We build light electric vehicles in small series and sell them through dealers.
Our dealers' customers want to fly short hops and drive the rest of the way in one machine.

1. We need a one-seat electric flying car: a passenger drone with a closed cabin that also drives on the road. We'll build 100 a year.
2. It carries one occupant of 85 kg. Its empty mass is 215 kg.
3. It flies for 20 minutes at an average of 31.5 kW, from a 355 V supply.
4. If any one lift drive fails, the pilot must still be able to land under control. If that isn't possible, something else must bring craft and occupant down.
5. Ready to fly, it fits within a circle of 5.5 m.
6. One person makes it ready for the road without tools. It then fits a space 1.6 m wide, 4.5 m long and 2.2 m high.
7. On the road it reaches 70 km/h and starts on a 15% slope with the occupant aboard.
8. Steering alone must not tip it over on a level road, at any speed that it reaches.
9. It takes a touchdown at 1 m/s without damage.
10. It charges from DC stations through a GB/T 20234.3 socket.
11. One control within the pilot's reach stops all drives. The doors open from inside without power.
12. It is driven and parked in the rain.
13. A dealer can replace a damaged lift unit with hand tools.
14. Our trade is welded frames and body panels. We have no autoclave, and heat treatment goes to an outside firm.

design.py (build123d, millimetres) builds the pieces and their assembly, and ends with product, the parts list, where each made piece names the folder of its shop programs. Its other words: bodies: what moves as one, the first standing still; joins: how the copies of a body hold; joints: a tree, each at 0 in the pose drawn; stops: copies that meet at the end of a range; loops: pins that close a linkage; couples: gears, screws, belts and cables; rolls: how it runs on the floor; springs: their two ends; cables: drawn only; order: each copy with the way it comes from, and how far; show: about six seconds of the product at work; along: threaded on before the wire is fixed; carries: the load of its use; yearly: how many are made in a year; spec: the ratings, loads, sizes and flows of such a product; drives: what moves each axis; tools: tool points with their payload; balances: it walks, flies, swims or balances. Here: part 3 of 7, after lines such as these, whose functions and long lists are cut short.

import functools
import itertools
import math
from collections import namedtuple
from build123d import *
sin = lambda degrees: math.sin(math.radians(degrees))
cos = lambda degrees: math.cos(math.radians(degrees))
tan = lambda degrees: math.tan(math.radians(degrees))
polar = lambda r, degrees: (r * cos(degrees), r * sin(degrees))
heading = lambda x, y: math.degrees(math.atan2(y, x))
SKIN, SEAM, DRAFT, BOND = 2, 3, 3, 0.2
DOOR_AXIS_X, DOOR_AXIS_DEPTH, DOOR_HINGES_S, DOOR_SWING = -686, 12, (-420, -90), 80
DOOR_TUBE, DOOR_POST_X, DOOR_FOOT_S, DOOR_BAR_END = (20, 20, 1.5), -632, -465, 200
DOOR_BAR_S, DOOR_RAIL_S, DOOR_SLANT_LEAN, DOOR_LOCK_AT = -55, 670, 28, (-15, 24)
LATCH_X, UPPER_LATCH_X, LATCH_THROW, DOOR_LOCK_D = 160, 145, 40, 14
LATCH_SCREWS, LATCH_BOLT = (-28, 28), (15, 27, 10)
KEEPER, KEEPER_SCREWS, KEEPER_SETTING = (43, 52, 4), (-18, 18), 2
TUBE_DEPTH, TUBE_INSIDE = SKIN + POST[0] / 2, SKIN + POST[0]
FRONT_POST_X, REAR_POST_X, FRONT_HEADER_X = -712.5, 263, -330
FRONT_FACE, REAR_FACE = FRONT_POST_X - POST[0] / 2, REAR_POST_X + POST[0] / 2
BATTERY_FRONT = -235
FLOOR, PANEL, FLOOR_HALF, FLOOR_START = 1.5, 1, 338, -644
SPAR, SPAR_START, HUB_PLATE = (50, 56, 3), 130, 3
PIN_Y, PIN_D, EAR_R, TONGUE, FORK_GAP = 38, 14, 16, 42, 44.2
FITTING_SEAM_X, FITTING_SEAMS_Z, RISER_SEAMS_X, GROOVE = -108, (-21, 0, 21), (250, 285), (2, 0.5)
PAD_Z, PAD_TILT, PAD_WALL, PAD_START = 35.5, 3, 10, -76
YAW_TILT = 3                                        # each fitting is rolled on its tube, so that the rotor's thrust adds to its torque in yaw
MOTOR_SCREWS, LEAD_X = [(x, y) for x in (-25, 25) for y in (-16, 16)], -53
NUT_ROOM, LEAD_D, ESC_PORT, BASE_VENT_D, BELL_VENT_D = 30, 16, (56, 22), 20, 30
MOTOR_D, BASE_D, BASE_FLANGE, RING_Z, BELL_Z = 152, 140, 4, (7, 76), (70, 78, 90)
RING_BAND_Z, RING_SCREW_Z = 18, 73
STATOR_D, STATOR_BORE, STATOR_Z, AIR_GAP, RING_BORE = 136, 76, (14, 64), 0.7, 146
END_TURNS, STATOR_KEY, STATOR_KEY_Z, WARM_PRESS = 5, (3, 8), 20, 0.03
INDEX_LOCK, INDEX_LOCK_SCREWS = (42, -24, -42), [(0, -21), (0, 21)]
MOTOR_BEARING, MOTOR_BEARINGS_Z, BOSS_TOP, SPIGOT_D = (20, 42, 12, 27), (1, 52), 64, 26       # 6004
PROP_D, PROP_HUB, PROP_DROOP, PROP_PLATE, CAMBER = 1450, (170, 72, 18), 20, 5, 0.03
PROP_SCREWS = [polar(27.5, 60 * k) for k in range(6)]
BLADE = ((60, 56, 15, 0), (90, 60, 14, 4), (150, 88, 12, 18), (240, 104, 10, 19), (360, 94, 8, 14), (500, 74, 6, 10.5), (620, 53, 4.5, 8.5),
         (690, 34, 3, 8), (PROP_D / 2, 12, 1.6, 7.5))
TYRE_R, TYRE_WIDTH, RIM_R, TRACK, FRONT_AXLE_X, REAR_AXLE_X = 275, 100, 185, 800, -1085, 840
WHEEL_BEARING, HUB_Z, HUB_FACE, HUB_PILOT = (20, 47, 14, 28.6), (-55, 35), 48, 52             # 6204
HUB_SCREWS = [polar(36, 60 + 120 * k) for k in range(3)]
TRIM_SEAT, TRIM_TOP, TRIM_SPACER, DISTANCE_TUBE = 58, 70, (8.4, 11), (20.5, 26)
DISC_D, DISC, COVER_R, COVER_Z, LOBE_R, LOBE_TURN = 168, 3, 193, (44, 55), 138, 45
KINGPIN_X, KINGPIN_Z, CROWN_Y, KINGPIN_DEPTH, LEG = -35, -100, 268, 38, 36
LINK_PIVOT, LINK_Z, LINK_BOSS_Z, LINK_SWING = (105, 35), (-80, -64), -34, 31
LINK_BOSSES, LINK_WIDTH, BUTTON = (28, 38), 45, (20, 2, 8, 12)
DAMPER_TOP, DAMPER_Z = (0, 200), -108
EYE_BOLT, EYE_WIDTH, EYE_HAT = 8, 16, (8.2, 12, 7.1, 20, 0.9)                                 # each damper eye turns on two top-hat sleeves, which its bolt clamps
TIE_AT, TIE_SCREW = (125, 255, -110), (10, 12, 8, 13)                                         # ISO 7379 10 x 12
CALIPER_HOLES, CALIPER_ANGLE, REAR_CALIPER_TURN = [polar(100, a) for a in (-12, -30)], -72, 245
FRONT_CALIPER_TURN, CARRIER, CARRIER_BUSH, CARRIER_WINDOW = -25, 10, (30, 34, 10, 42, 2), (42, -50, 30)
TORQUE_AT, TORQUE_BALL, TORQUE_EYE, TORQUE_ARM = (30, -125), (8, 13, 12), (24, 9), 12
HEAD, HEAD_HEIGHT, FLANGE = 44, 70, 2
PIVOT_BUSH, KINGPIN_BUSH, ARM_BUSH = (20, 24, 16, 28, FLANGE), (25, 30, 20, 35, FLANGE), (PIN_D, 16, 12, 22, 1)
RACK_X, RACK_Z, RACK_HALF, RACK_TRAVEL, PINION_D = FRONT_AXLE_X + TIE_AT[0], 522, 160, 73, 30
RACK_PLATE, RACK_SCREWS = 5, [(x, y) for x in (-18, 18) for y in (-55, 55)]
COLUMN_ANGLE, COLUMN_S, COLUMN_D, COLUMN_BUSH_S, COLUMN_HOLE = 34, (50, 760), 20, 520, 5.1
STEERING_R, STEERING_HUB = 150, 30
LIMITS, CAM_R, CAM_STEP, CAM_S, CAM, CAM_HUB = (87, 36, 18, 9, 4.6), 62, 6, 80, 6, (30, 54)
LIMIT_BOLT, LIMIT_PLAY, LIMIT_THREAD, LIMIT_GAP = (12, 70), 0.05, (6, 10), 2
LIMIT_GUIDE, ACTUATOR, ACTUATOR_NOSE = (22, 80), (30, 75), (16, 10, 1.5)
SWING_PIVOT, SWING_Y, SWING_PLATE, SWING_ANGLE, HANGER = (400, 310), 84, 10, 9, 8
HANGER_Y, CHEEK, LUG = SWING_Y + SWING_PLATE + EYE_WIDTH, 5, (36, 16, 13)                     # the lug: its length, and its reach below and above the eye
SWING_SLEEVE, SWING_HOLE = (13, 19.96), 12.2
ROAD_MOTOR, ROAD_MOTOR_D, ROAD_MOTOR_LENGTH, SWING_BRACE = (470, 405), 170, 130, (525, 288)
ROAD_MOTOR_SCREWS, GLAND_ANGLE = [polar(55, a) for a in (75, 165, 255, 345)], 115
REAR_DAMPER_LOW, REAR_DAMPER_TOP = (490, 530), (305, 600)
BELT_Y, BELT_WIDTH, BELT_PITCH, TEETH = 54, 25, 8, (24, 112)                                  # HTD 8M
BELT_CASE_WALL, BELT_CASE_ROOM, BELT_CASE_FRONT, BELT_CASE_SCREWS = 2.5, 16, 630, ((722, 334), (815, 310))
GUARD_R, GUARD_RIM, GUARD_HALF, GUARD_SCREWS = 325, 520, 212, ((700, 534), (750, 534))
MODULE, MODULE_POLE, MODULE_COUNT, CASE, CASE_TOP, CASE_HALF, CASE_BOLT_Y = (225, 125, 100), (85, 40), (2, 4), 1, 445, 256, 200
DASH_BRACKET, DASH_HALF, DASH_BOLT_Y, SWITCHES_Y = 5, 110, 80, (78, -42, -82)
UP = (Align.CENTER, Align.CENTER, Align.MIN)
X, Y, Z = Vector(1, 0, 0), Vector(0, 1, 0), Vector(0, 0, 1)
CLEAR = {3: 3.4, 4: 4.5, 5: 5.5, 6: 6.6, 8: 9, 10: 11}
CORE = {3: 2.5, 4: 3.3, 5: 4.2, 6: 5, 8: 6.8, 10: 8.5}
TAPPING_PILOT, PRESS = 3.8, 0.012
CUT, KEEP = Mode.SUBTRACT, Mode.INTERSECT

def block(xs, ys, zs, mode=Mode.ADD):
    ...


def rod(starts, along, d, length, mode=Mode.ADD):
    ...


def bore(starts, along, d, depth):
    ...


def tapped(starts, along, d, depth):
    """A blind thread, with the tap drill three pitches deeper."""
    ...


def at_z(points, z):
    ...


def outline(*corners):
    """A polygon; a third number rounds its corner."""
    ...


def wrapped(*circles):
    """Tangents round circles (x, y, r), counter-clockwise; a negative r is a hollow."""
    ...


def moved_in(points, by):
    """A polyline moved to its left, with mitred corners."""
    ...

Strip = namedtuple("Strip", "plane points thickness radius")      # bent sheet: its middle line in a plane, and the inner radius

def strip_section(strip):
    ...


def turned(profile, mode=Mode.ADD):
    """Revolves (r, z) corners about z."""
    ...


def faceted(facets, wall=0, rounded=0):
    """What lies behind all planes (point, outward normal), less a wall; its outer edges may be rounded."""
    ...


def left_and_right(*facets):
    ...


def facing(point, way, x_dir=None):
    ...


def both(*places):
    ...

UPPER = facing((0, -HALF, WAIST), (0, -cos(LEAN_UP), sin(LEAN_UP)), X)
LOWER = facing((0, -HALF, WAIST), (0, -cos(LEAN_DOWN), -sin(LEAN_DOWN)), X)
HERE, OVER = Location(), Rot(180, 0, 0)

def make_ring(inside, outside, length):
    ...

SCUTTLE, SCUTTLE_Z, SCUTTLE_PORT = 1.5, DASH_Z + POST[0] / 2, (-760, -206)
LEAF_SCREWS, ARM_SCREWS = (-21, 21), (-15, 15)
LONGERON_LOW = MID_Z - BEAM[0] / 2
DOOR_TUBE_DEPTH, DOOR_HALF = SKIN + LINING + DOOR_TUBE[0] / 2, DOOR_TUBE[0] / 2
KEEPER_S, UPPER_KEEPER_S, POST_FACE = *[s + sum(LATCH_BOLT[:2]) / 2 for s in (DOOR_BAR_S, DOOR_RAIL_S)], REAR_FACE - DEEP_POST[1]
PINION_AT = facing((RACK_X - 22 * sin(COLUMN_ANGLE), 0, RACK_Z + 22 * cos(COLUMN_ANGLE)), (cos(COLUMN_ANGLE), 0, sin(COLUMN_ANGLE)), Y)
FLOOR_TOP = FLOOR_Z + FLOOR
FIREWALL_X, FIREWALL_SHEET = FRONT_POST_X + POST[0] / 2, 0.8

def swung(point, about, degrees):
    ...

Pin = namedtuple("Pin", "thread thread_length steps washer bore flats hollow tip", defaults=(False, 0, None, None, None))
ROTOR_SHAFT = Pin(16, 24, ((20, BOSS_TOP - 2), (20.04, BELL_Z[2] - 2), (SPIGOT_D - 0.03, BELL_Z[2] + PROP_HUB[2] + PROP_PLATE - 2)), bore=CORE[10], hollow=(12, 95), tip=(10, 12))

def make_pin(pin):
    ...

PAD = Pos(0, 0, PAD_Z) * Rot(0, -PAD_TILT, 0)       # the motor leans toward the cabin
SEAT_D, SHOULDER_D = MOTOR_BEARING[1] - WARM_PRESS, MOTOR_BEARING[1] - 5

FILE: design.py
BASE_OUTSIDE = [(BASE_D / 2 - 1, 0), (BASE_D / 2, 1), (BASE_D / 2, BASE_FLANGE), (STATOR_BORE / 2 + 3, BASE_FLANGE), (STATOR_BORE / 2 + 3, STATOR_Z[0]),
                (STATOR_BORE / 2 - 0.03, STATOR_Z[0]), (STATOR_BORE / 2 - 0.03, BOSS_TOP - 1), (STATOR_BORE / 2 - 1.03, BOSS_TOP)]
BASE_INSIDE = [(SEAT_D / 2 + 0.5, BOSS_TOP), (SEAT_D / 2, BOSS_TOP - 0.5), (SEAT_D / 2, MOTOR_BEARINGS_Z[1]), (SHOULDER_D / 2, MOTOR_BEARINGS_Z[1]),
               (SHOULDER_D / 2, MOTOR_BEARINGS_Z[0] + MOTOR_BEARING[2]), (SEAT_D / 2, MOTOR_BEARINGS_Z[0] + MOTOR_BEARING[2]), (SEAT_D / 2, 0.5), (SEAT_D / 2 + 0.5, 0)]
BASE_VENTS, BOSS_VENTS, BOSS_VENT_D = [polar(-LEAD_X, 30 * k) for k in range(12)], [polar(29.5, a) for a in (0, 72, 108, 180, 252, 288)], 12
BELL_OUTSIDE = [(13, BOSS_TOP), (13.5, BOSS_TOP + 0.5), (13.5, BELL_Z[0]), (RING_BORE / 2 - 0.53, BELL_Z[0]), (RING_BORE / 2 - 0.03, BELL_Z[0] + 0.5), (RING_BORE / 2 - 0.03, RING_Z[1]),
                (MOTOR_D / 2, RING_Z[1]), (MOTOR_D / 2, BELL_Z[1] - 1), (MOTOR_D / 2 - 1, BELL_Z[1]), (38, BELL_Z[1]), (38, BELL_Z[2] - 1), (37, BELL_Z[2])]
BELL_INSIDE = [(10.5, BELL_Z[2]), (10, BELL_Z[2] - 0.5), (10, BOSS_TOP)]
BELL_VENTS = [polar(55, 30 + 60 * k) for k in range(6)]
RING_SCREWS = [Rot(0, 0, 60 * k) * facing((MOTOR_D / 2, 0, RING_SCREW_Z), X) for k in range(6)]      # with the bond, they hold the magnet ring on the bell's spigot
STATOR_KEY_AT = facing((0, STATOR_BORE / 2 + 2 - STATOR_KEY[1], STATOR_KEY_Z), Y)


def ring_screw_holes(d, depth):
    with Locations(*[s * Pos(0, 0, -depth) for s in RING_SCREWS]):
        Cylinder(d / 2, depth, align=UP, mode=CUT)


def make_motor_base():
    with BuildPart() as p:
        turned(BASE_OUTSIDE + BASE_INSIDE)
        bore(at_z(BASE_VENTS, 0), Z, BASE_VENT_D, BASE_FLANGE)
        bore(at_z(BOSS_VENTS, 0), Z, BOSS_VENT_D, BOSS_TOP)
        tapped(at_z(MOTOR_SCREWS, 0), Z, 8, 17)
        bore([STATOR_KEY_AT.position], Y, *STATOR_KEY)
    return p.part


def make_motor_bell():
    with BuildPart() as p:
        turned(BELL_OUTSIDE + BELL_INSIDE)
        bore(at_z(BELL_VENTS, BELL_Z[0]), Z, BELL_VENT_D, BELL_Z[1] - BELL_Z[0])
        bore(at_z(PROP_SCREWS, BELL_Z[0]), Z, 8, BELL_Z[2] - BELL_Z[0])
        ring_screw_holes(3, 11.5)
        ring_screw_holes(CORE[3], 13)
    return p.part


def make_lift_stator():
    """Laminations with 24 wound teeth."""
    low, high = STATOR_Z
    with BuildPart() as p:
        with BuildSketch(Plane.XY.offset(low)):
            Circle(STATOR_D / 2)
            with PolarLocations(58, 24, 7.5):
                Rectangle(24, 2.5, mode=CUT)
            Circle(STATOR_BORE / 2, mode=CUT)
            with Locations((0, STATOR_BORE / 2)):
                Rectangle(STATOR_KEY[0] + 0.1, 5, mode=CUT)
        extrude(amount=high - low)
        with Locations((0, 0, (low + high) / 2)), PolarLocations(55, 24):
            Box(19, 9, high - low + 2 * END_TURNS)
    return p.part


def make_magnet_ring():
    """Steel ring with 28 bonded magnets."""
    with BuildPart() as p:
        turned([(RING_BORE / 2, RING_Z[0]), (MOTOR_D / 2 - 1.5, RING_Z[0]), (MOTOR_D / 2, RING_Z[0] + 3), (MOTOR_D / 2, RING_Z[1]), (RING_BORE / 2, RING_Z[1])])
        with Locations((0, 0, sum(STATOR_Z) / 2)), PolarLocations(STATOR_D / 2 + AIR_GAP + 2.5, 28):
            Box(5, 12, STATOR_Z[1] - STATOR_Z[0])
        turned([(MOTOR_D / 2 - GROOVE[1], RING_BAND_Z), (MOTOR_D / 2, RING_BAND_Z - 1), (MOTOR_D / 2, RING_BAND_Z + 1)], CUT)
        ring_screw_holes(CLEAR[3], 4)
    return p.part


SHAFT_END = BELL_Z[2] - ROTOR_SHAFT.steps[1][1] - ROTOR_SHAFT.thread_length


def make_index_lock():
    """A toothed parking brake with an absolute angle sensor, in the elbow. It latches open or shut, and takes power only to change over."""
    d, top, bottom = INDEX_LOCK
    with BuildPart() as p:
        rod([(0, 0, bottom)], Z, d, top - bottom)
        rod(at_z(INDEX_LOCK_SCREWS, bottom), Z, 8.5, -PAD_WALL - bottom)
        bore([(0, 0, top)], -Z, 30.2, 4.1)
        bore(at_z(INDEX_LOCK_SCREWS, bottom), Z, CLEAR[4], -bottom)
    return p.part


def make_index_hub():
    """Screwed into the tip of the rotor shaft."""
    with BuildPart() as p:
        rod([(0, 0, SHAFT_END)], Z, ROTOR_SHAFT.tip[0], 10)
        rod([(0, 0, SHAFT_END)], -Z, 30, SHAFT_END - INDEX_LOCK[1] + 4)
    return p.part


def blade_section(r, chord, thick, pitch):
    foil = [(0.42, 0), (0.33, 0.38), (0.1, 0.5), (-0.25, 0.34), (-0.58, 0.05), (-0.58, -0.05), (-0.25, -0.34), (0.1, -0.5), (0.33, -0.38)]
    place = Pos(r, 0, PROP_HUB[2] / 2 - PROP_DROOP * (2 * r / PROP_D) ** 2) * Rot(pitch, 0, 0)
    arch = lambda u: CAMBER * chord * (1 - 4 * (u + 0.08) ** 2) * (r > PROP_HUB[0] / 2 + 10)
    points = [(place * Pos(0, u * chord, v * thick + arch(u))).position for u, v in foil[5:] + foil[:5]]
    return Face(Wire([Edge.make_spline(points, parameters=list(range(len(points)))), Edge.make_line(points[-1], points[0])]))


def clamp_holes():
    with BuildSketch() as s:
        Circle(SPIGOT_D / 2 + 0.1)
        with Locations(*PROP_SCREWS):
            Circle(CLEAR[8] / 2)
    return s.sketch


@functools.cache
def make_propeller():
    """Lifts when it turns counter-clockwise: 540 N at 2400 rpm and 31 N m, 920 N at 3100 rpm and 54 N m."""
    with BuildPart() as p:
        blade = loft([blade_section(*row) for row in BLADE])
        add(blade.rotate(Axis.Z, 180))
        with BuildSketch():
            SlotOverall(*PROP_HUB[:2])
        extrude(amount=PROP_HUB[2])
        extrude(clamp_holes(), PROP_HUB[2], mode=CUT)
    return p.part


def make_clamp_plate():
    with BuildPart() as p:
        extrude(wrapped((60, 0, 18), (0, 0, 38), (-60, 0, 18), (0, 0, 38)), PROP_PLATE)
        extrude(clamp_holes(), PROP_PLATE, mode=CUT)
        bore([(-58, 0, 0), (58, 0, 0)], Z, 16, PROP_PLATE)
    return p.part


hinge_at = lambda arm: Pos(0, 0, arm.z) * Rot(0, 0, arm.angle) * Pos(arm.hinge, 0, 0)
root_at = lambda arm: hinge_at(arm) * (HERE if arm.turn > 0 else OVER)
pin_at = lambda arm, which, z: hinge_at(arm) * Pos(0, which * arm.turn * PIN_Y, z)       # which: 1 the hinge pin, -1 the lock pin
tip_at = lambda arm: hinge_at(arm) * Pos(arm.reach - arm.hinge, 0, 0) * Rot(YAW_TILT * arm.hand, 0, 0) * (OVER if arm.hangs else HERE)
motor_at = lambda arm: tip_at(arm) * PAD
rotor_at = lambda arm: motor_at(arm) * Rot(0, 0, (arm.angle - arm.blade) * (1 if arm.hangs else -1))
spar_at = lambda arm: root_at(arm) * facing((SPAR_START - arm.hinge, 0, 0), X, Y)
riser_at = lambda arm: Rot(0, 0, arm.angle) * Rot(90, 0, 0)


# ================================================================ wheels: z outward, the brake at -z
@functools.cache
def make_tyre():
    half, r = TYRE_WIDTH / 2, TYRE_R
    flank = [(RIM_R, half - 12), (RIM_R + 12, half - 12), (RIM_R + 14, half - 6), (r - 42, half + 2, 60), (r - 12, half - 6, 18), (r - 4, 24), (r - 8, 23), (r - 7.5, 20), (r - 3, 19), (r, 2.5), (r - 5, 1.5)]
    inside = [(RIM_R, half - 20), (r - 44, half - 7, 20), (r - 14, half - 22, 14)]
    with BuildPart() as p:
        turned([*flank, *[(c[0], -c[1], *c[2:]) for c in flank[::-1] + inside], *inside[::-1]])
        with PolarLocations(0, 36), Locations(*[Rot(0, 0, 2.5 * s) * Pos(r - 4, 0, s * 32) * Rot(20 * s, s * -24, 0) for s in (1, -1)]):
            Box(12, 4, 40, mode=CUT)
    return p.part


@functools.cache
def make_wheel():
    """Cast, with five pairs of spokes. A spigot centres the brake disc, and a recess the pulley."""
    half, (inner, outer), seat, width = TYRE_WIDTH / 2 - 12, HUB_Z, WHEEL_BEARING[1] - PRESS, WHEEL_BEARING[2]
    rim = [(RIM_R - 10, 14), (RIM_R - 4, half + 4), (RIM_R + 11, half + 4), (RIM_R + 11, half), (RIM_R, half), (RIM_R, half - 10), (RIM_R - 6, 12)]
    with BuildPart() as p:
        turned([*rim, *[(r, -z) for r, z in rim[::-1]]])
        turned([(seat / 2, inner), (seat / 2 + 0.3, inner - 3), (HUB_PILOT / 2 - 0.1, inner - 3), (HUB_PILOT / 2 - 0.1, inner), (45, inner), (45, inner + 16), (30, inner + 22), (30, 0), (45, 4), (45, HUB_FACE), (HUB_PILOT / 2, HUB_FACE), (HUB_PILOT / 2, outer), (seat / 2, outer),
                (seat / 2, outer - width), (20, outer - width), (20, inner + width), (seat / 2, inner + width)])
        with Locations((0, 0, 9)), PolarLocations(0, 5, 20), Locations(*[Pos(109, s * 16) * Rot(0, 0, 3 * s) for s in (-1, 1)]):
            Box(141, 9, 12)
        bore(at_z(HUB_SCREWS, inner), Z, 8, 15)
        bore(at_z(HUB_SCREWS, HUB_FACE), -Z, 8, 20)
    return p.part


MOTOR_GAP, WHEEL_GAP = MOTOR_BEARINGS_Z[1] - MOTOR_BEARINGS_Z[0] - MOTOR_BEARING[2], HUB_Z[1] - HUB_Z[0] - 2 * WHEEL_BEARING[2]


def make_distance_tube(length):
    """Between the inner rings of two bearings."""
    return make_ring(*DISTANCE_TUBE, length)


def make_brake_disc():
    with BuildPart() as p:
        with BuildSketch():
            Circle(DISC_D / 2)
            Circle(HUB_PILOT / 2, mode=CUT)
            with Locations(*HUB_SCREWS):
                Circle(CLEAR[8] / 2, mode=CUT)
            with PolarLocations(48, 3):
                SlotOverall(44, 16, rotation=90, mode=CUT)
            for r, turn in ((66, 0), (75, 8)):
                with PolarLocations(r, 12, turn):
                    Circle(3, mode=CUT)
        extrude(amount=DISC)
    return p.part


def caliper_holes(turn=0):
    return [(x * cos(turn) - y * sin(turn), x * sin(turn) + y * cos(turn)) for x, y in CALIPER_HOLES]

@functools.cache
def make_caliper(face, parking=False):
    """Hydraulic, with its pads; its ear is bolted to the face at that z. A parking lever screws the piston on by cable."""
    disc, (a, b) = HUB_Z[0] - DISC / 2, CALIPER_HOLES
    with BuildPart() as p:
        with BuildSketch(Plane.XY.offset(disc - 22)):
            with Locations(Rot(0, 0, CALIPER_ANGLE) * Pos(84, 0)):
                RectangleRounded(46, 56, 12)
        extrude(amount=44)
        rod([(*polar(80, CALIPER_ANGLE), disc - 26)], Z, 34, 52)
        if parking:
            extrude(Pos(0, 0, disc - 25) * wrapped((*polar(80, CALIPER_ANGLE), 10), (*polar(118, CALIPER_ANGLE - 12), 6)), 8)
        extrude(Pos(0, 0, face) * wrapped((*polar(96, CALIPER_ANGLE + 12), 9), (*b, 10), (*a, 9)), disc + 4 - face)
        bore([(0, 0, disc - DISC / 2 - 0.4)], Z, DISC_D + 4, DISC + 0.8)
        bore(at_z(CALIPER_HOLES, face), Z, 8, 40)
    return p.part


def lobes(grown=0):
    """The three-lobed figure in the middle of the wheel cover."""
    corners = []
    for k in range(3):
        turn = Rot(0, 0, LOBE_TURN + 120 * k)
        for x, y, r in ((LOBE_R + grown, -36 - grown, 16 + grown), (LOBE_R + grown, 36 + grown, 16 + grown), (*polar(64 + 1.15 * grown, 60), 70 - grown)):
            corners.append((*tuple((turn * Pos(x, y)).position)[:2], r))
    return outline(*corners)


MARKS = [Rot(0, 0, LOBE_TURN + 60 + 120 * k) * Pos(128, 0) for k in range(3)]
MARK = (86, 13)


@functools.cache
def cover_body(wall=0):
    low, high = COVER_Z
    *face, _ = moved_in([(0, high), (COVER_R - 7, high), (COVER_R, low), (COVER_R + 7, 2 * low - high)], -wall)
    with BuildPart() as p:
        turned([face[0], (*face[1], 12 - wall), _, (0, _[1])])
    return p.part


def cover_openings():
    with BuildSketch() as s:
        add(lobes())
        with Locations(*MARKS):
            SlotOverall(*MARK)
    return s.sketch


def make_wheel_cover():
    with BuildPart() as p:
        add(cover_body())
        add(cover_body(SKIN), mode=CUT)
        split(bisect_by=Plane.XY.offset(COVER_Z[0]))
        extrude(cover_openings(), COVER_Z[1], mode=CUT)
    return p.part


def make_hub_trim():
    """The black middle of the cover, with a dome over the axle nut."""
    ledge = COVER_Z[1] - SKIN - BOND / 2
    with BuildPart() as p:
        extrude(Pos(0, 0, HUB_FACE) * lobes(8), ledge - HUB_FACE)
        extrude(Pos(0, 0, ledge) * lobes(-0.5), 2)
        turned([(0, ledge), (64, ledge), (46, TRIM_TOP, 14), (0, TRIM_TOP)])
        revolve(Plane.XZ * outline((0, HUB_FACE), (21, HUB_FACE), (21, 56), (10, 67), (0, 67)), Axis.Z, mode=CUT)
        bore(at_z(HUB_SCREWS, HUB_FACE), Z, TRIM_SPACER[1] + 0.4, 30)
        bore(at_z(HUB_SCREWS, TRIM_SEAT), Z, 14.5, 30)
    return p.part


def button_profile():
    r, rim, top, crown = BUTTON
    return outline((0, 0), (r, 0), (r, rim), (crown, top, 14), (0, top))


def make_hub_button():
    with BuildPart() as p:
        revolve(Plane.XZ * button_profile(), Axis.Z)
    return p.part


def make_reflector():
    with BuildPart() as p:
        with BuildSketch():
            SlotOverall(MARK[0] + 4, MARK[1] + 10)
        extrude(amount=-1.5)
        with BuildSketch():
            SlotOverall(MARK[0] - 16, MARK[1] - 3)
        extrude(amount=SKIN)
    return p.part


# ================================================================ front legs: from the middle of the left wheel
CORNER = facing((FRONT_AXLE_X, -TRACK / 2, TYRE_R), -Y, X)
REAR_WHEEL = facing((REAR_AXLE_X, 0, TYRE_R), Y, X)
FRONT_WHEELS = both(CORNER)
WHEELS = [*FRONT_WHEELS, REAR_WHEEL]
LEG_Z = (KINGPIN_Z - LEG / 2, KINGPIN_Z + LEG / 2)
LEG_FLOOR = 3
# each caliper sits on a carrier that turns on the axle; a torque rod, as long as the link and parallel to it, holds it from the leg, so that braking doesn't jack the spring
CARRIER_FACE, CARRIER_HOLES = LINK_Z[0] - CARRIER_BUSH[4] - 0.2, caliper_holes(FRONT_CALIPER_TURN)
CALIPER_INLET, TORQUE_PIVOT = polar(80, CALIPER_ANGLE + FRONT_CALIPER_TURN), (TORQUE_AT[0] + LINK_PIVOT[0], TORQUE_AT[1] + LINK_PIVOT[1])
TORQUE_SEATS = [Pos(*TORQUE_AT, CARRIER_FACE), Pos(*TORQUE_PIVOT, LEG_Z[1])]
KINGPIN = Pin(16, 25, ((KINGPIN_BUSH[0] - 0.04, HEAD_HEIGHT + 2 * FLANGE + 0.2), (KINGPIN_BUSH[0] + 0.05, HEAD_HEIGHT + 2 * FLANGE + 0.2 + KINGPIN_DEPTH)), True, hollow=(15, 100))
LINK_PIN_END = LINK_BOSS_Z + FLANGE + 0.2
LINK_PIN = Pin(12, 19, ((PIVOT_BUSH[0] - 0.04, LINK_PIN_END - LEG_Z[1]), (PIVOT_BUSH[0] + 0.05, LINK_PIN_END - LEG_Z[0]), (28, LINK_PIN_END - LEG_Z[0] + 5)), True, hollow=(10, 80))
AXLE_END = HUB_Z[1] - 1
FRONT_AXLE = Pin(16, 23, ((19.99, AXLE_END - LINK_Z[0]), (CARRIER_BUSH[0] - 0.04, AXLE_END - CARRIER_FACE + CARRIER + 0.2), (38, AXLE_END - KINGPIN_Z)), flats=(34, 7))
SWING_OUT = SWING_Y + SWING_PLATE
REAR_AXLE = Pin(16, 26, ((19.99, 2 * SWING_OUT - 1), (30, 2 * SWING_OUT + 9)), True, flats=(24, 10), hollow=(10, 78))


LEG_FRONT, CROWN_LOW = KINGPIN_X - LEG / 2 - 2, CROWN_Y - KINGPIN_DEPTH - 8


def leg_outline():
    return wrapped((*LINK_PIVOT, 23), (*TORQUE_PIVOT, 11), (122, 130, 16), (130, TIE_AT[1] - 8, 8), (78, TIE_AT[1] + 14, -14), (52, CROWN_Y - 8, 8), (LEG_FRONT + 4, CROWN_Y - 4, 4),
                   (LEG_FRONT + 6, CROWN_LOW + 6, 6), (*DAMPER_TOP, 15), (52, 170, -34))


def leg_pocket():
    return wrapped((108, 78, 9), (121, 130, 9), (119, 212, 9), (80, 241, 9), (30, 249, 9), (30, 231, 9), (72, 180, -32))


def leg_step():
    """Room for the damper's eye."""
    return outline((LEG_FRONT - 30, 150), (52, 150), (52, CROWN_LOW - 4, 20), (LEG_FRONT - 30, CROWN_LOW - 4))


def leg_arm_step():
    """Thins the arm that holds the torque rod."""
    top = LINK_PIVOT[1] - 32
    return outline((60, TORQUE_PIVOT[1] - 40), (180, TORQUE_PIVOT[1] - 40), (180, top), (60, top))


@functools.cache
def make_leg():
    """Steers about the kingpin, which leads the axle by 30 at ride height, so that the wheel runs straight by itself; carries the link, the damper, the torque rod and the tie rod."""
    with BuildPart() as p:
        extrude(Pos(0, 0, LEG_Z[0]) * leg_outline(), LEG)
        extrude(Pos(0, 0, LEG_Z[0]) * leg_pocket(), LEG - LEG_FLOOR, mode=CUT)
        extrude(Pos(0, 0, LEG_Z[0]) * leg_step(), LEG / 2, mode=CUT)
        bore([(*LINK_PIVOT, LEG_Z[0])], Z, PIVOT_BUSH[0], LEG)
        extrude(Pos(0, 0, LEG_Z[0]) * leg_arm_step(), LEG - TORQUE_ARM, mode=CUT)
        bore([(*DAMPER_TOP, LEG_Z[0])], Z, EYE_BOLT, LEG)
        bore([(*TORQUE_PIVOT, LEG_Z[0])], Z, TORQUE_BALL[0], LEG)
        bore([(KINGPIN_X, CROWN_Y, KINGPIN_Z)], -Y, KINGPIN_BUSH[0], KINGPIN_DEPTH)
        tapped([TIE_AT], -Y, TIE_SCREW[2], 16)
    return p.part


@functools.cache
def make_link():
    """The leading link between the leg and the axle."""
    with BuildPart() as p:
        extrude(Pos(0, 0, LINK_Z[0]) * wrapped((0, 0, LINK_WIDTH / 2), (*LINK_PIVOT, LINK_WIDTH / 2)), LINK_Z[1] - LINK_Z[0])
        rod([(0, 0, LINK_Z[1])], Z, LINK_BOSSES[0], HUB_Z[0] - LINK_Z[1])
        rod([(*LINK_PIVOT, LINK_Z[1])], Z, LINK_BOSSES[1], LINK_BOSS_Z - LINK_Z[1])
        bore([(0, 0, LINK_Z[0])], Z, WHEEL_BEARING[0], 60)
        bore([(*LINK_PIVOT, LINK_Z[0])], Z, PIVOT_BUSH[1], 60)
    return p.part


def make_carrier():
    with BuildPart() as p:
        with BuildSketch():
            add(wrapped((0, 0, 22), (*CALIPER_INLET, -21), (*TORQUE_AT, 11), (*CARRIER_HOLES[0], 10)))
            Circle(CARRIER_BUSH[1] / 2, mode=CUT)
            with Locations(*CARRIER_HOLES):
                Circle(CLEAR[8] / 2, mode=CUT)
            with Locations(TORQUE_AT):
                Circle(TORQUE_BALL[0] / 2, mode=CUT)
            with Locations(CARRIER_WINDOW[:2]):
                Circle(CARRIER_WINDOW[2] / 2, mode=CUT)
        extrude(amount=CARRIER / 2, both=True)
    return p.part


def make_torque_rod():
    """Two rod ends, along x."""
    length, (_, ball, width) = math.hypot(*LINK_PIVOT), TORQUE_BALL
    with BuildPart() as p:
        rod([(0, 0, width / 2)], X, 8, length)
        rod([(x, 0, (width - TORQUE_EYE[1]) / 2) for x in (0, length)], Z, *TORQUE_EYE)
        bore([(0, 0, 0), (length, 0, 0)], Z, ball + 0.05, width)
    return p.part


def make_torque_ball():
    """A rod end's ball, captive in its eye: drawn as a sleeve with two collars."""
    hole, ball, width = TORQUE_BALL
    with BuildPart() as p:
        rod([(0, 0, 0)], Z, ball, width)
        collar = (width - TORQUE_EYE[1]) / 2 - 0.05
        rod([(0, 0, 0), (0, 0, width - collar)], Z, ball + 2, collar)
        bore([(0, 0, 0)], Z, hole, width)
    return p.part


def make_front_axle():
    end = FRONT_AXLE.steps[-1][1]
    with BuildPart() as p:
        add(make_pin(FRONT_AXLE))
        tapped([(0, 0, end)], -Z, EYE_BOLT, 19)
    return p.part


Damper = namedtuple("Damper", "length stroke wire coils")
FRONT_DAMPER = Damper(DAMPER_TOP[1], DAMPER_TOP[1] - math.dist(DAMPER_TOP, swung((0, 0), LINK_PIVOT, -LINK_SWING)), 8, 8)      # 47 N/mm
REAR_LENGTH = math.dist(REAR_DAMPER_LOW, REAR_DAMPER_TOP)
REAR_DAMPER = Damper(REAR_LENGTH, REAR_LENGTH - math.dist(REAR_DAMPER_TOP, swung(REAR_DAMPER_LOW, SWING_PIVOT, SWING_ANGLE)), 10, 8)      # 130 N/mm: used up at 3.2 g
SPRING_SEAT, SPRING_D, DAMPER_D = 30, 56, 34


def damper_eye(z, way):
    rod([(0, -7, z)], Y, 26, 14)
    rod([(0, 0, z + way * 11)], (0, 0, way), 12, SPRING_SEAT - 15)
    rod([(0, 0, z + way * (SPRING_SEAT - 4))], (0, 0, way), SPRING_D, 4)
    bore([(0, -7, z)], Y, EYE_HAT[1] + 0.05, 14)


def make_damper_body(damper):
    low = SPRING_SEAT + damper.stroke + 3
    with BuildPart() as p:
        damper_eye(damper.length, -1)
        rod([(0, 0, low)], Z, DAMPER_D, damper.length - SPRING_SEAT - low)
        bore([(0, 0, low + 5)], Z, 28, damper.stroke + 8)
        bore([(0, 0, low)], Z, 10.1, 5)
    return p.part


def make_damper_rod(damper):
    with BuildPart() as p:
        damper_eye(0, 1)
        rod([(0, 0, SPRING_SEAT)], Z, 10, damper.stroke + 8)
        rod([(0, 0, SPRING_SEAT + damper.stroke + 8)], Z, 27.9, 8)
    return p.part


def make_damper_spring(damper):
    height = damper.length - 2 * SPRING_SEAT - damper.wire
    with BuildPart() as p:
        with BuildLine():
            coil = Helix(height / damper.coils, height, (SPRING_D - damper.wire) / 2, center=(0, 0, SPRING_SEAT + damper.wire / 2))
        with BuildSketch(Plane(coil @ 0, z_dir=coil % 0)):
            Circle(damper.wire / 2)
        sweep(is_frenet=True)
    return p.part


FRONT_DAMPER_AT = CORNER * facing((0, 0, DAMPER_Z), Y, X)
REAR_DAMPER_Y = SWING_OUT + EYE_WIDTH / 2
REAR_DAMPER_WAY = Vector(REAR_DAMPER_TOP[0] - REAR_DAMPER_LOW[0], 0, REAR_DAMPER_TOP[1] - REAR_DAMPER_LOW[1])
REAR_DAMPER_AT = facing((REAR_DAMPER_LOW[0], -REAR_DAMPER_Y, REAR_DAMPER_LOW[1]), REAR_DAMPER_WAY, Y.cross(REAR_DAMPER_WAY))
LUG_SECTION = ((-LUG[1] - CHEEK, 0), (-LUG[1], 0), (-LUG[1], EYE_WIDTH), (LUG[2], EYE_WIDTH), (LUG[2], EYE_WIDTH + CHEEK), (-LUG[1] - CHEEK, EYE_WIDTH + CHEEK))


def make_damper_lug():
    """An angle, welded on the swing plate by its short leg: with the plate, a clevis for the damper's lower eye. x along the damper, z out of the plate."""
    with BuildPart() as p:
        extrude(Plane.YZ * outline(*LUG_SECTION), LUG[0] / 2, both=True)
        bore([(0, 0, EYE_WIDTH)], Z, EYE_HAT[0], CHEEK)
    return p.part


# ================================================================ steering
RACK_AT = Pos(RACK_X, 0, RACK_Z)
RACK_PAD, RACK_BODY, RACK_FLAT = LONGERON_LOW + 5 - RACK_Z, 64, TYRE_R + TIE_AT[1] - RACK_Z
TIE_LENGTH = TRACK / 2 + TIE_AT[2] - RACK_HALF
COLUMN_BOLTS_S = (COLUMN_S[0] + 15, COLUMN_S[1] - 15)


def make_rack_housing():
    pinion = RACK_AT.inverse() * PINION_AT
    with BuildPart() as p:
        rod([(0, -RACK_BODY, 0)], Y, 34, 2 * RACK_BODY)
        for y in (-55, 55):
            block((-27, 27), (y - 9, y + 9), (8, RACK_PAD))
        with Locations(pinion * Pos(0, 0, -22)):
            Cylinder(21, 62, align=UP)
        with Locations(pinion * Pos(0, 0, -16)):
            Cylinder(8.05, 80, align=UP, mode=CUT)
            Cylinder(10.6, 32, align=UP, mode=CUT)
        bore([(0, -RACK_BODY, 0)], Y, 22.1, 2 * RACK_BODY)
        bore(at_z(RACK_SCREWS, RACK_PAD), -Z, 8, 18)
    return p.part


def make_rack():
    """Collars end its travel; its teeth aren't drawn."""
    with BuildPart() as p:
        rod([(0, -RACK_HALF - 12, 0)], Y, 22, 2 * RACK_HALF + 24)
        for s in (-1, 1):
            rod([(0, s * (RACK_BODY + RACK_TRAVEL), 0)], (0, s, 0), 30, 6)
            block((-12, 12), (s * (RACK_HALF - 16), s * (RACK_HALF + 12)), (RACK_FLAT, 12), CUT)
            bore([(0, s * RACK_HALF, RACK_FLAT)], -Z, TIE_SCREW[2], 20)
    return p.part


def make_pinion():
    with BuildPart() as p:
        rod([(0, 0, -15.9)], Z, 21, 31.8)
        rod([(0, 0, 0)], Z, 15.95, COLUMN_S[0] - 2)
        rod([(0, 0, 0)], Z, 15.7, COLUMN_S[0] + 30)
        bore([(-10, 0, COLUMN_BOLTS_S[0])], X, COLUMN_HOLE, 20)
    return p.part


def make_tie_rod():
    """A rod with two rod ends, along x."""
    with BuildPart() as p:
        rod([(0, 0, 6)], X, 9, TIE_LENGTH)
        rod([(22, 0, 6), (TIE_LENGTH - 46, 0, 6)], X, 11.5, 24)
        rod([(0, 0, 0.1), (TIE_LENGTH, 0, 0.1)], Z, 24, TIE_SCREW[1] - 0.2)
        bore([(0, 0, 0), (TIE_LENGTH, 0, 0)], Z, TIE_SCREW[0] + 0.05, TIE_SCREW[1])
    return p.part


def make_column():
    with BuildPart() as p:
        rod([(0, 0, COLUMN_S[0])], Z, COLUMN_D, COLUMN_S[1] - COLUMN_S[0])
        bore([(0, 0, COLUMN_S[0])], Z, COLUMN_D - 4, COLUMN_S[1])
        bore([(-COLUMN_D, 0, s) for s in COLUMN_BOLTS_S], X, COLUMN_HOLE, 2 * COLUMN_D)
    return p.part


LIMIT_STROKE, BOLT_TIP, GUIDE_START = len(LIMITS) * CAM_STEP, CAM_R + LIMIT_GAP, CAM_R + 2 * LIMIT_GAP
GUIDE_END = GUIDE_START + LIMIT_GUIDE[1]


def cam_outline():
    """The notch is the room that the bolt sweeps at each of its steps; its flanks lie along the bolt's side."""
    flank = lambda r, limit: polar(r, limit + math.degrees(math.asin(LIMIT_BOLT[0] / 2 / r)))
    steps = [(flank(r, limit), flank(r - CAM_STEP, limit)) for k, limit in enumerate(LIMITS) for r in [CAM_R - k * CAM_STEP]]
    with BuildSketch() as s:
        with BuildLine():
            for way in (1, -1):
                flanks = [[(x, way * y) for x, y in step] for step in steps]
                for top, foot in flanks:
                    Line(top, foot)
                for (_, foot), (top, _) in zip(flanks, flanks[1:]):
                    RadiusArc(foot, top, way * math.hypot(*foot))
            for (x, y), way in ((steps[0][0], -1), (steps[-1][1], 1)):
                ThreePointArc((x, y), (way * math.hypot(x, y), 0), (x, -y))
        make_face()
        fillet([s.vertices().sort_by_distance((x, way * y))[0] for _, (x, y) in steps for way in (1, -1)], 1.6)
    return s.sketch


CAM_WINDOWS, CAM_WINDOW_D = [polar(38, a) for a in (130, 180, 230)], 28


def make_limit_cam():
    """On the column's cross bolt; x points to the limiter's bolt when the wheels stand straight."""
    with BuildPart() as p:
        extrude(Pos(0, 0, CAM_S - CAM / 2) * cam_outline(), CAM)
        rod([(0, 0, CAM_HUB[1])], Z, CAM_HUB[0], CAM_S - CAM_HUB[1])
        bore([(0, 0, CAM_HUB[1])], Z, COLUMN_D + 0.1, CAM_S)
        bore(at_z(CAM_WINDOWS, CAM_HUB[1]), Z, CAM_WINDOW_D, CAM_S)
        bore([(-CAM_HUB[0], 0, COLUMN_BOLTS_S[0])], X, COLUMN_HOLE, 2 * CAM_HUB[0])
    return p.part


def make_limit_guide():
    """Welded through the right longeron."""
    with BuildPart() as p:
        add(make_ring(LIMIT_BOLT[0], *LIMIT_GUIDE))
        d, depth, pitch = ACTUATOR_NOSE
        bore([(0, 0, LIMIT_GUIDE[1])], -Z, d, depth)
        bore([(0, 0, LIMIT_GUIDE[1])], -Z, d - pitch, depth + 3 * pitch)
    return p.part


def make_limit_bolt():
    with BuildPart() as p:
        Cylinder((LIMIT_BOLT[0] - LIMIT_PLAY) / 2, LIMIT_BOLT[1], align=UP)
        tapped([(0, 0, LIMIT_BOLT[1])], -Z, *LIMIT_THREAD)
    return p.part


def make_actuator_case():
    """From its shoulder; the nose screws into the guide."""
    with BuildPart() as p:
        rod([(0, 0, 0)], Z, *ACTUATOR)
        rod([(0, 0, 0)], -Z, ACTUATOR_NOSE[0], ACTUATOR_NOSE[1] - 1)
        bore([(0, 0, -ACTUATOR_NOSE[1])], Z, 8.1, ACTUATOR_NOSE[1] + LIMIT_STROKE + 10)
    return p.part


def make_actuator_rod():
    """From the bolt's end, into which it is screwed."""
    with BuildPart() as p:
        rod([(0, 0, 0)], Z, 8, GUIDE_END - BOLT_TIP - LIMIT_BOLT[1] + LIMIT_STROKE + 10)
        rod([(0, 0, 0)], -Z, 6, 9)
    return p.part


def make_steering_wheel():
    """Flat at the bottom; z along the column, y up."""
    with BuildPart() as p:
        rim = (Pos(0, 0, 28) * wrapped((-64, -36, 66), (64, -36, 66), (0, 0, STEERING_R - 14))).wire()
        with BuildSketch(Plane(rim @ 0, z_dir=rim % 0)):
            Circle(14)
        sweep(path=rim)
        block((-STEERING_R + 14, STEERING_R - 14), (-18, 18), (22, 34))
        block((-14, 14), (-102, 0), (22, 34))
        rod([(0, 0, 10)], Z, 80, 32)
        rod([(0, 0, -30)], Z, STEERING_HUB, 40)
        bore([(0, 0, -30)], Z, COLUMN_D + 0.1, 30)
        bore([(-20, 0, COLUMN_BOLTS_S[1] - COLUMN_S[1])], X, COLUMN_HOLE, 40)
    return p.part


on_column = lambda s, above: tuple((PINION_AT * Pos(0, above, s)).position)[::2]
DASH_TOP, DASH_RISE = SCUTTLE_Z + DASH_BRACKET / 2, 55
DASH_KNEE = on_column((DASH_TOP - on_column(0, DASH_RISE)[1]) / sin(COLUMN_ANGLE), DASH_RISE)
DASH = Strip(Plane.XZ, [(FRONT_FACE, DASH_TOP), DASH_KNEE, on_column(COLUMN_BUSH_S - DASH_BRACKET / 2, DASH_RISE), on_column(COLUMN_BUSH_S - DASH_BRACKET / 2, -28)], DASH_BRACKET, 7.5)
DASH_FACE = PINION_AT * facing((0, DASH_RISE + DASH_BRACKET / 2, COLUMN_BUSH_S - 60), Y, X)
STOP_BUTTON_AT, LAMP_SWITCH_AT, KEY_SWITCH_AT = (PINION_AT * Pos(y, 8, COLUMN_BUSH_S) for y in SWITCHES_Y)
DISPLAY_SCREWS = [(-60, 0), (60, 0)]
COLUMN_BUSH = (COLUMN_D + 0.15, 24, 8, 30, 2)


def make_dash_bracket():
    with BuildPart() as p:
        extrude(strip_section(DASH), DASH_HALF, both=True)
        bore([(FRONT_POST_X, y, DASH_TOP - 5) for y in (-DASH_BOLT_Y, DASH_BOLT_Y)], Z, CLEAR[6], 10)
        with Locations(PINION_AT * Pos(0, 0, COLUMN_BUSH_S)):
            Cylinder(COLUMN_BUSH[1] / 2 + 0.1, 10, mode=CUT)
        with Locations(STOP_BUTTON_AT, LAMP_SWITCH_AT, KEY_SWITCH_AT):
            Cylinder(11.15, 10, mode=CUT)
        with Locations(DASH_FACE), Locations(*DISPLAY_SCREWS):
            Cylinder(CLEAR[5] / 2, 10, mode=CUT)
        with Locations(DASH_FACE):
            Cylinder(10, 10, mode=CUT)
    return p.part


def make_display():
    """A wedge on the dash bracket, with the screen toward the pilot."""
    with BuildPart() as p:
        extrude(Plane.YZ * outline((-35, 0), (20, 0), (30, 135, 6), (10, 135, 6)), 105, both=True)
        bore(at_z(DISPLAY_SCREWS, 0), Z, 5, 12)
    return p.part


def make_stop_button():
    """Its guard stands higher than the mushroom, so that a knee or an elbow can't press it."""
    with BuildPart() as p:
        turned([(0, -45), (11, -45), (11, 0), (27, 0), (27, 30), (25, 30), (25, 8), (9, 8), (9, 16), (20, 16), (20, 26, 6), (0, 26)])
    return p.part


def make_lamp_switch():
    """A stalk: sideways for the indicators, up for the lamps, down for the horn."""
    with BuildPart() as p:
        turned([(0, -45), (11, -45), (11, 0), (15, 0), (15, 6), (4, 16), (4, 50), (7, 54), (7, 72, 5), (0, 72)])
    return p.part


def make_key_switch():
    with BuildPart() as p:
        turned([(0, -45), (11, -45), (11, 0), (15, 0), (15, 10, 2), (0, 10)])
        block((-1, 1), (-5, 5), (2, 10), CUT)
    return p.part


# ================================================================ rear drive: plates in the vehicle's x and z
REAR_AXLE_AT = (REAR_AXLE_X, TYRE_R)
REAR_CALIPER_HOLES = [(REAR_AXLE_X + x, TYRE_R - y) for x, y in caliper_holes(REAR_CALIPER_TURN)]
PIVOT_TUBE_D, PIVOT_TUBE_HALF, BRACE_D = 34, HANGER_Y - FLANGE - 0.2, 30
PULLEY_R = [n * BELT_PITCH / math.tau - 0.7 for n in TEETH]
in_plan = lambda y: facing((0, y, 0), -Y, X)       # a plate whose z runs toward -y from there


def make_swing_plate():
    (mx, mz), (gx, gz) = ROAD_MOTOR, GUARD_SCREWS[1]
    with BuildPart() as p:
        extrude(wrapped((*SWING_PIVOT, 30), (*SWING_BRACE, 28), (*REAR_AXLE_AT, 24), (*REAR_CALIPER_HOLES[0], 13), (650, 372, -40), (572, 470, -40), (gx, gz, 11), (*REAR_DAMPER_LOW, 16), (mx - 53, mz + 14, 16)), SWING_PLATE)
        with BuildSketch():
            with Locations(SWING_PIVOT):
                Circle(PIVOT_TUBE_D / 2 + 0.15)
            with Locations(SWING_BRACE):
                Circle(BRACE_D / 2 + 0.15)
            with Locations(REAR_AXLE_AT):
                Circle(10.1)
            with Locations(REAR_DAMPER_LOW):
                Circle(EYE_HAT[0] / 2)
            with Locations(*REAR_CALIPER_HOLES):
                Circle(CLEAR[8] / 2)
            with Locations(*GUARD_SCREWS):
                Circle(CLEAR[5] / 2)
            with Locations(*BELT_CASE_SCREWS):
                Circle(2.5)
            with Locations(ROAD_MOTOR):
                Circle(36)
                with Locations(*ROAD_MOTOR_SCREWS):
                    SlotOverall(CLEAR[8] + 4, CLEAR[8], rotation=heading(REAR_AXLE_X - mx, TYRE_R - mz))
            add(wrapped((665, 293, 15), (785, 287, 13), (745, 304, 14)))
            add(wrapped((588, 300, 20), (605, 312, 14), (562, 372, 17)))
            add(wrapped((452, 308, 14), (478, 318, 12), (462, 316, 13)))
            add(wrapped((542, 526, 8), (630, 530, 4.5)))
        extrude(amount=SWING_PLATE, mode=CUT)
    return p.part


def make_pivot_tube():
    with BuildPart() as p:
        Cylinder(PIVOT_TUBE_D / 2, 2 * PIVOT_TUBE_HALF, align=UP)
        Hole(PIVOT_BUSH[1] / 2)
        chamfer([e for e in p.edges().filter_by(GeomType.CIRCLE) if e.radius < PIVOT_TUBE_D / 2 - 1], 0.3)
    return p.part


def make_swing_sleeve():
    """The pin clamps it between the hangers; the arm's bushes turn on it, with 0.4 of end float."""
    return make_ring(*SWING_SLEEVE, 2 * HANGER_Y)


def make_swing_brace():
    return make_ring(BRACE_D - 4, BRACE_D, 2 * SWING_OUT)


def make_tube_plug():
    with BuildPart() as p:
        turned([(0, -12), (BRACE_D / 2 - 3, -12), (BRACE_D / 2 - 1.96, -10), (BRACE_D / 2 - 1.96, 0), (BRACE_D / 2, 0), (BRACE_D / 2, 3, 2), (0, 3)])
    return p.part


def make_road_stator():
    """Case and stator; z along the shaft from the mounting face."""
    r = ROAD_MOTOR_D / 2
    with BuildPart() as p:
        turned([(0, 0), (r - 10, 0), (r - 6, 8), (r - 6, ROAD_MOTOR_LENGTH - 8), (r - 16, ROAD_MOTOR_LENGTH), (10.05, ROAD_MOTOR_LENGTH), (10.05, 105.1), (50.5, 105.1), (50.5, 24.9), (10.05, 24.9), (10.05, 8), (0, 8)])
        for k in range(8):
            turned([(r - 7, 18 + 13 * k), (r, 18 + 13 * k), (r, 22 + 13 * k), (r - 7, 22 + 13 * k)])
        with Locations(Rot(0, 0, -GLAND_ANGLE) * Pos(r, 0, SWING_Y + 3)):
            Box(20, 24, 44)
        bore([(x, -y, 0) for x, y in ROAD_MOTOR_SCREWS], Z, 8, 18)
    return p.part


def make_road_rotor():
    with BuildPart() as p:
        rod([(0, 0, 9)], Z, 20, SWING_Y + BELT_Y + BELT_WIDTH - 8)
        rod([(0, 0, 25)], Z, 100, 80)
        block((-3, 3), (8, 12.5), (SWING_Y + BELT_Y + 2, SWING_Y + BELT_Y + BELT_WIDTH + 1))
    return p.part


def toothed(teeth, r, z, width):
    with BuildSketch(Plane.XY.offset(z)) as s:
        Circle(r)
        with PolarLocations(r - 0.8, teeth):
            Circle(2.5, mode=CUT)
    extrude(s.sketch, width)


def make_motor_pulley():
    with BuildPart() as p:
        toothed(TEETH[0], PULLEY_R[0], -0.5, BELT_WIDTH + 1)
        rod([(0, 0, -2), (0, 0, BELT_WIDTH + 0.5)], Z, 2 * PULLEY_R[0] + 10, 1.5)
        bore([(0, 0, -2)], Z, 20.04, BELT_WIDTH + 4)
        block((-3, 3), (8, 12.8), (-2, BELT_WIDTH + 2), CUT)
    return p.part


def make_wheel_pulley():
    with BuildPart() as p:
        toothed(TEETH[1], PULLEY_R[1], BELT_Y - 1, BELT_WIDTH + 2)
        bore([(0, 0, BELT_Y + 5)], Z, 2 * PULLEY_R[1] - 16, BELT_WIDTH)
        rod([(0, 0, HUB_FACE)], Z, 90, TRIM_SEAT - HUB_FACE + 1)
        rod([(0, 0, HUB_FACE)], -Z, HUB_PILOT - 0.04, 5)
        bore([(0, 0, HUB_FACE - 5)], Z, HUB_PILOT - 6, 30)
        bore([(*polar(90, 60 * k), HUB_FACE) for k in range(6)], Z, 74, 30)
        bore(at_z(HUB_SCREWS, HUB_FACE), Z, CLEAR[8], 30)
    return p.part


def make_belt():
    """Its teeth aren't drawn."""
    with BuildPart() as p:
        for grown, mode in ((2.6, Mode.ADD), (0, CUT)):
            extrude(wrapped((*ROAD_MOTOR, PULLEY_R[0] + grown), (*REAR_AXLE_AT, PULLEY_R[1] + grown)), BELT_WIDTH, mode=mode)
    return p.part


BELT_CASE_HOLE_D, BELT_CASE_Y = REAR_AXLE.steps[1][0] + 4, (BELT_Y + 2, SWING_OUT + BOND / 2 + BELT_CASE_WALL)


@functools.cache
def belt_case_body(wall=0):
    room = BELT_CASE_ROOM - wall * (1 - tan(DRAFT))
    with BuildPart() as p:
        extrude(in_plan(BELT_CASE_Y[1] - wall) * wrapped((*ROAD_MOTOR, PULLEY_R[0] + room), (*REAR_AXLE_AT, PULLEY_R[1] + room)), 60, taper=-DRAFT)
        fillet(p.edges().group_by(Axis.Y)[-1], 8 - wall)
    return p.part


def make_belt_case():
    """Covers the wheel's pulley and the belt where it runs in."""
    with BuildPart() as p:
        add(belt_case_body())
        add(belt_case_body(BELT_CASE_WALL), mode=CUT)
        block((BELT_CASE_FRONT, 1100), BELT_CASE_Y, (0, GUARD_RIM), KEEP)
        bore([(REAR_AXLE_X, SWING_OUT, TYRE_R)], Y, BELT_CASE_HOLE_D, 10)
        bore([(x, SWING_OUT, z) for x, z in BELT_CASE_SCREWS], Y, CLEAR[5] + 0.5, 10)
    return p.part


@functools.cache
def guard_body(wall=0):
    with BuildPart() as p:
        rod([(REAR_AXLE_X, -150, TYRE_R)], Y, 2 * (GUARD_R - wall), 300)
        add(faceted([*left_and_right(((0, SWING_Y - BOND / 2, GUARD_RIM), (0, 1, tan(DRAFT)))), ((0, 0, GUARD_RIM - 60 - 2 * wall), (0, 0, -1))], wall), mode=KEEP)
        fillet([e for e in p.edges() if e.geom_type != GeomType.LINE], 30 - wall)
    return p.part


def make_mudguard():
    with BuildPart() as p:
        add(guard_body())
        add(guard_body(SKIN), mode=CUT)
        block((REAR_AXLE_X - GUARD_HALF, REAR_AXLE_X + GUARD_HALF), (-SWING_OUT, SWING_OUT), (GUARD_RIM, TYRE_R + GUARD_R + 1), KEEP)
        bore([(x, -SWING_OUT, z) for x, z in GUARD_SCREWS], Y, CLEAR[5], 2 * SWING_OUT)
    return p.part


# ================================================================ door fittings: x to the tail, y up, z outward
DOOR_HINGES = [LOWER * Pos(DOOR_AXIS_X, s, -DOOR_AXIS_DEPTH) for s in DOOR_HINGES_S]
LEAF_X, SPOKE = FIREWALL_X - DOOR_AXIS_X, -65
ARM_PAD_X, ARM_PAD_Z = DOOR_POST_X - DOOR_AXIS_X, DOOR_AXIS_DEPTH - DOOR_TUBE_DEPTH - DOOR_TUBE[0] / 2
LEAF_HOLES = [(LEAF_X + 3, k, DOOR_AXIS_DEPTH - TUBE_DEPTH) for k in LEAF_SCREWS]
ARM_HOLES = [(ARM_PAD_X, k, ARM_PAD_Z - 4) for k in ARM_SCREWS]
LATCH_AT = LOWER * Pos(LATCH_X, DOOR_BAR_S, -DOOR_TUBE_DEPTH - DOOR_TUBE[0] / 2)
BOLT_DEPTH = TUBE_INSIDE + KEEPER_SETTING + 0.5
BOLT_Z = DOOR_TUBE_DEPTH + DOOR_TUBE[0] / 2 - BOLT_DEPTH
UPPER_LATCH_AT = UPPER * Pos(UPPER_LATCH_X, DOOR_RAIL_S, -DOOR_TUBE_DEPTH - DOOR_HALF)
KEEPERS_AT = [plane * facing((POST_FACE, s, -TUBE_DEPTH), -X, Z) for plane, s in ((LOWER, KEEPER_S), (UPPER, UPPER_KEEPER_S))]


def make_hinge_leaf():
    with BuildPart() as p:
        block((LEAF_X, LEAF_X + 3), (-28, 28), (-18, 8))
        for y in (-12, 8.2):
            block((LEAF_X, 21), (y, y + 3.8), (-7, 8))
        rod([(0, -12, 0)], Y, 5, 24)
        extrude(Plane.XZ * Rot(0, 0, SPOKE + DOOR_SWING) * outline((9, 3.5), (20, 3.5), (20, 6), (9, 6)), 12, both=True)
        bore(LEAF_HOLES, -X, CLEAR[6], 3)
    return p.part


def make_hinge_arm():
    """A swan neck that carries the door round the nose's edge."""
    line = [(0, 0), polar(40, SPOKE), (ARM_PAD_X - 10, ARM_PAD_Z - 5)]
    with BuildPart() as p:
        extrude(Plane.XZ * outline(*moved_in(line, 3.5), *moved_in(line, -3.5)[::-1]), 8, both=True)
        rod([(0, -8, 0)], Y, 12, 16)
        block((ARM_PAD_X - 14, ARM_PAD_X + 10), (-22, 22), (ARM_PAD_Z - 4, ARM_PAD_Z))
        bore([(0, -8, 0)], Y, 5.1, 16)
        bore(ARM_HOLES, Z, CLEAR[6], 4)
    return p.part


def make_latch_case():
    """Its motor shoots the bolt when the door switch closes. The knob inside and the lock outside draw it back without power, and a Bowden cable takes the upper bolt along."""
    with BuildPart() as p:
        block((-38, 38), (-10, 34), (-4, 0))
        block((-38, 55), (8, 34), (BOLT_Z - 13, -4))
        block((-38, 56), (14.9, 27.1), (BOLT_Z - 10.1, BOLT_Z + 0.1), CUT)
        block((-15, 35), (17, 25), (BOLT_Z - 14, BOLT_Z - 10), CUT)
        bore([(k, 0, 0) for k in LATCH_SCREWS], -Z, CLEAR[6], 4)
        bore([(*DOOR_LOCK_AT, 0)], -Z, DOOR_LOCK_D, 9)
    return p.part


def make_door_lock():
    """A key cylinder with a push button, nearly flush in the pane."""
    with BuildPart() as p:
        rod([(0, 0, 0)], -Z, DOOR_LOCK_D, DOOR_TUBE_DEPTH + DOOR_HALF + 8)
        rod([(0, 0, 0)], Z, DOOR_LOCK_D + 6, 1.5)
        block((-1, 1), (-4, 4), (-6, 1.5), CUT)
    return p.part


def make_latch_bolt():
    """Its ramp pulls the door onto the seals."""
    with BuildPart() as p:
        block((10, POST_FACE - LATCH_X + LATCH_THROW - KEEPER[2] - 5), LATCH_BOLT[:2], (BOLT_Z - LATCH_BOLT[2], BOLT_Z))
        chamfer(p.edges().group_by(Axis.X)[-1].sort_by(Axis.Z)[-1], 10, 4, reference=p.faces().sort_by(Axis.Z)[-1])
        block((25, 35), (17.1, 24.9), (BOLT_Z - 32, BOLT_Z - 10))
    return p.part

def make_keeper():
    """Takes the latch bolt; its slots set the door flush. x outward, y up."""
    (width, height, thick), window = KEEPER, TUBE_DEPTH - BOLT_DEPTH - LATCH_BOLT[2] / 2 - 0.2
    with BuildPart() as p:
        with BuildSketch():
            with Locations((7.5 - width / 2, 0)):
                RectangleRounded(width, height, 5)
            with Locations((window, 0)):
                RectangleRounded(LATCH_BOLT[2] + 0.6, LATCH_BOLT[1] - LATCH_BOLT[0] + 2 * KEEPER_SETTING + 2, 1, mode=CUT)
            with Locations(*[(0, k) for k in KEEPER_SCREWS]):
                SlotOverall(5.2 + 2 * KEEPER_SETTING, 5.2, mode=CUT)
        extrude(amount=thick)
    return p.part


# ================================================================ battery, seat and electrics
CASE_X = (BATTERY_FRONT + 17, REAR_POST_X - 17)
TRAY = Strip(Plane.YZ, moved_in([(-CASE_HALF, CASE_TOP - CASE - 0.5), (-CASE_HALF, FLOOR_TOP), (CASE_HALF, FLOOR_TOP), (CASE_HALF, CASE_TOP - CASE - 0.5)], PANEL / 2), PANEL, 1.5)
TRAY_TOP = FLOOR_TOP + PANEL
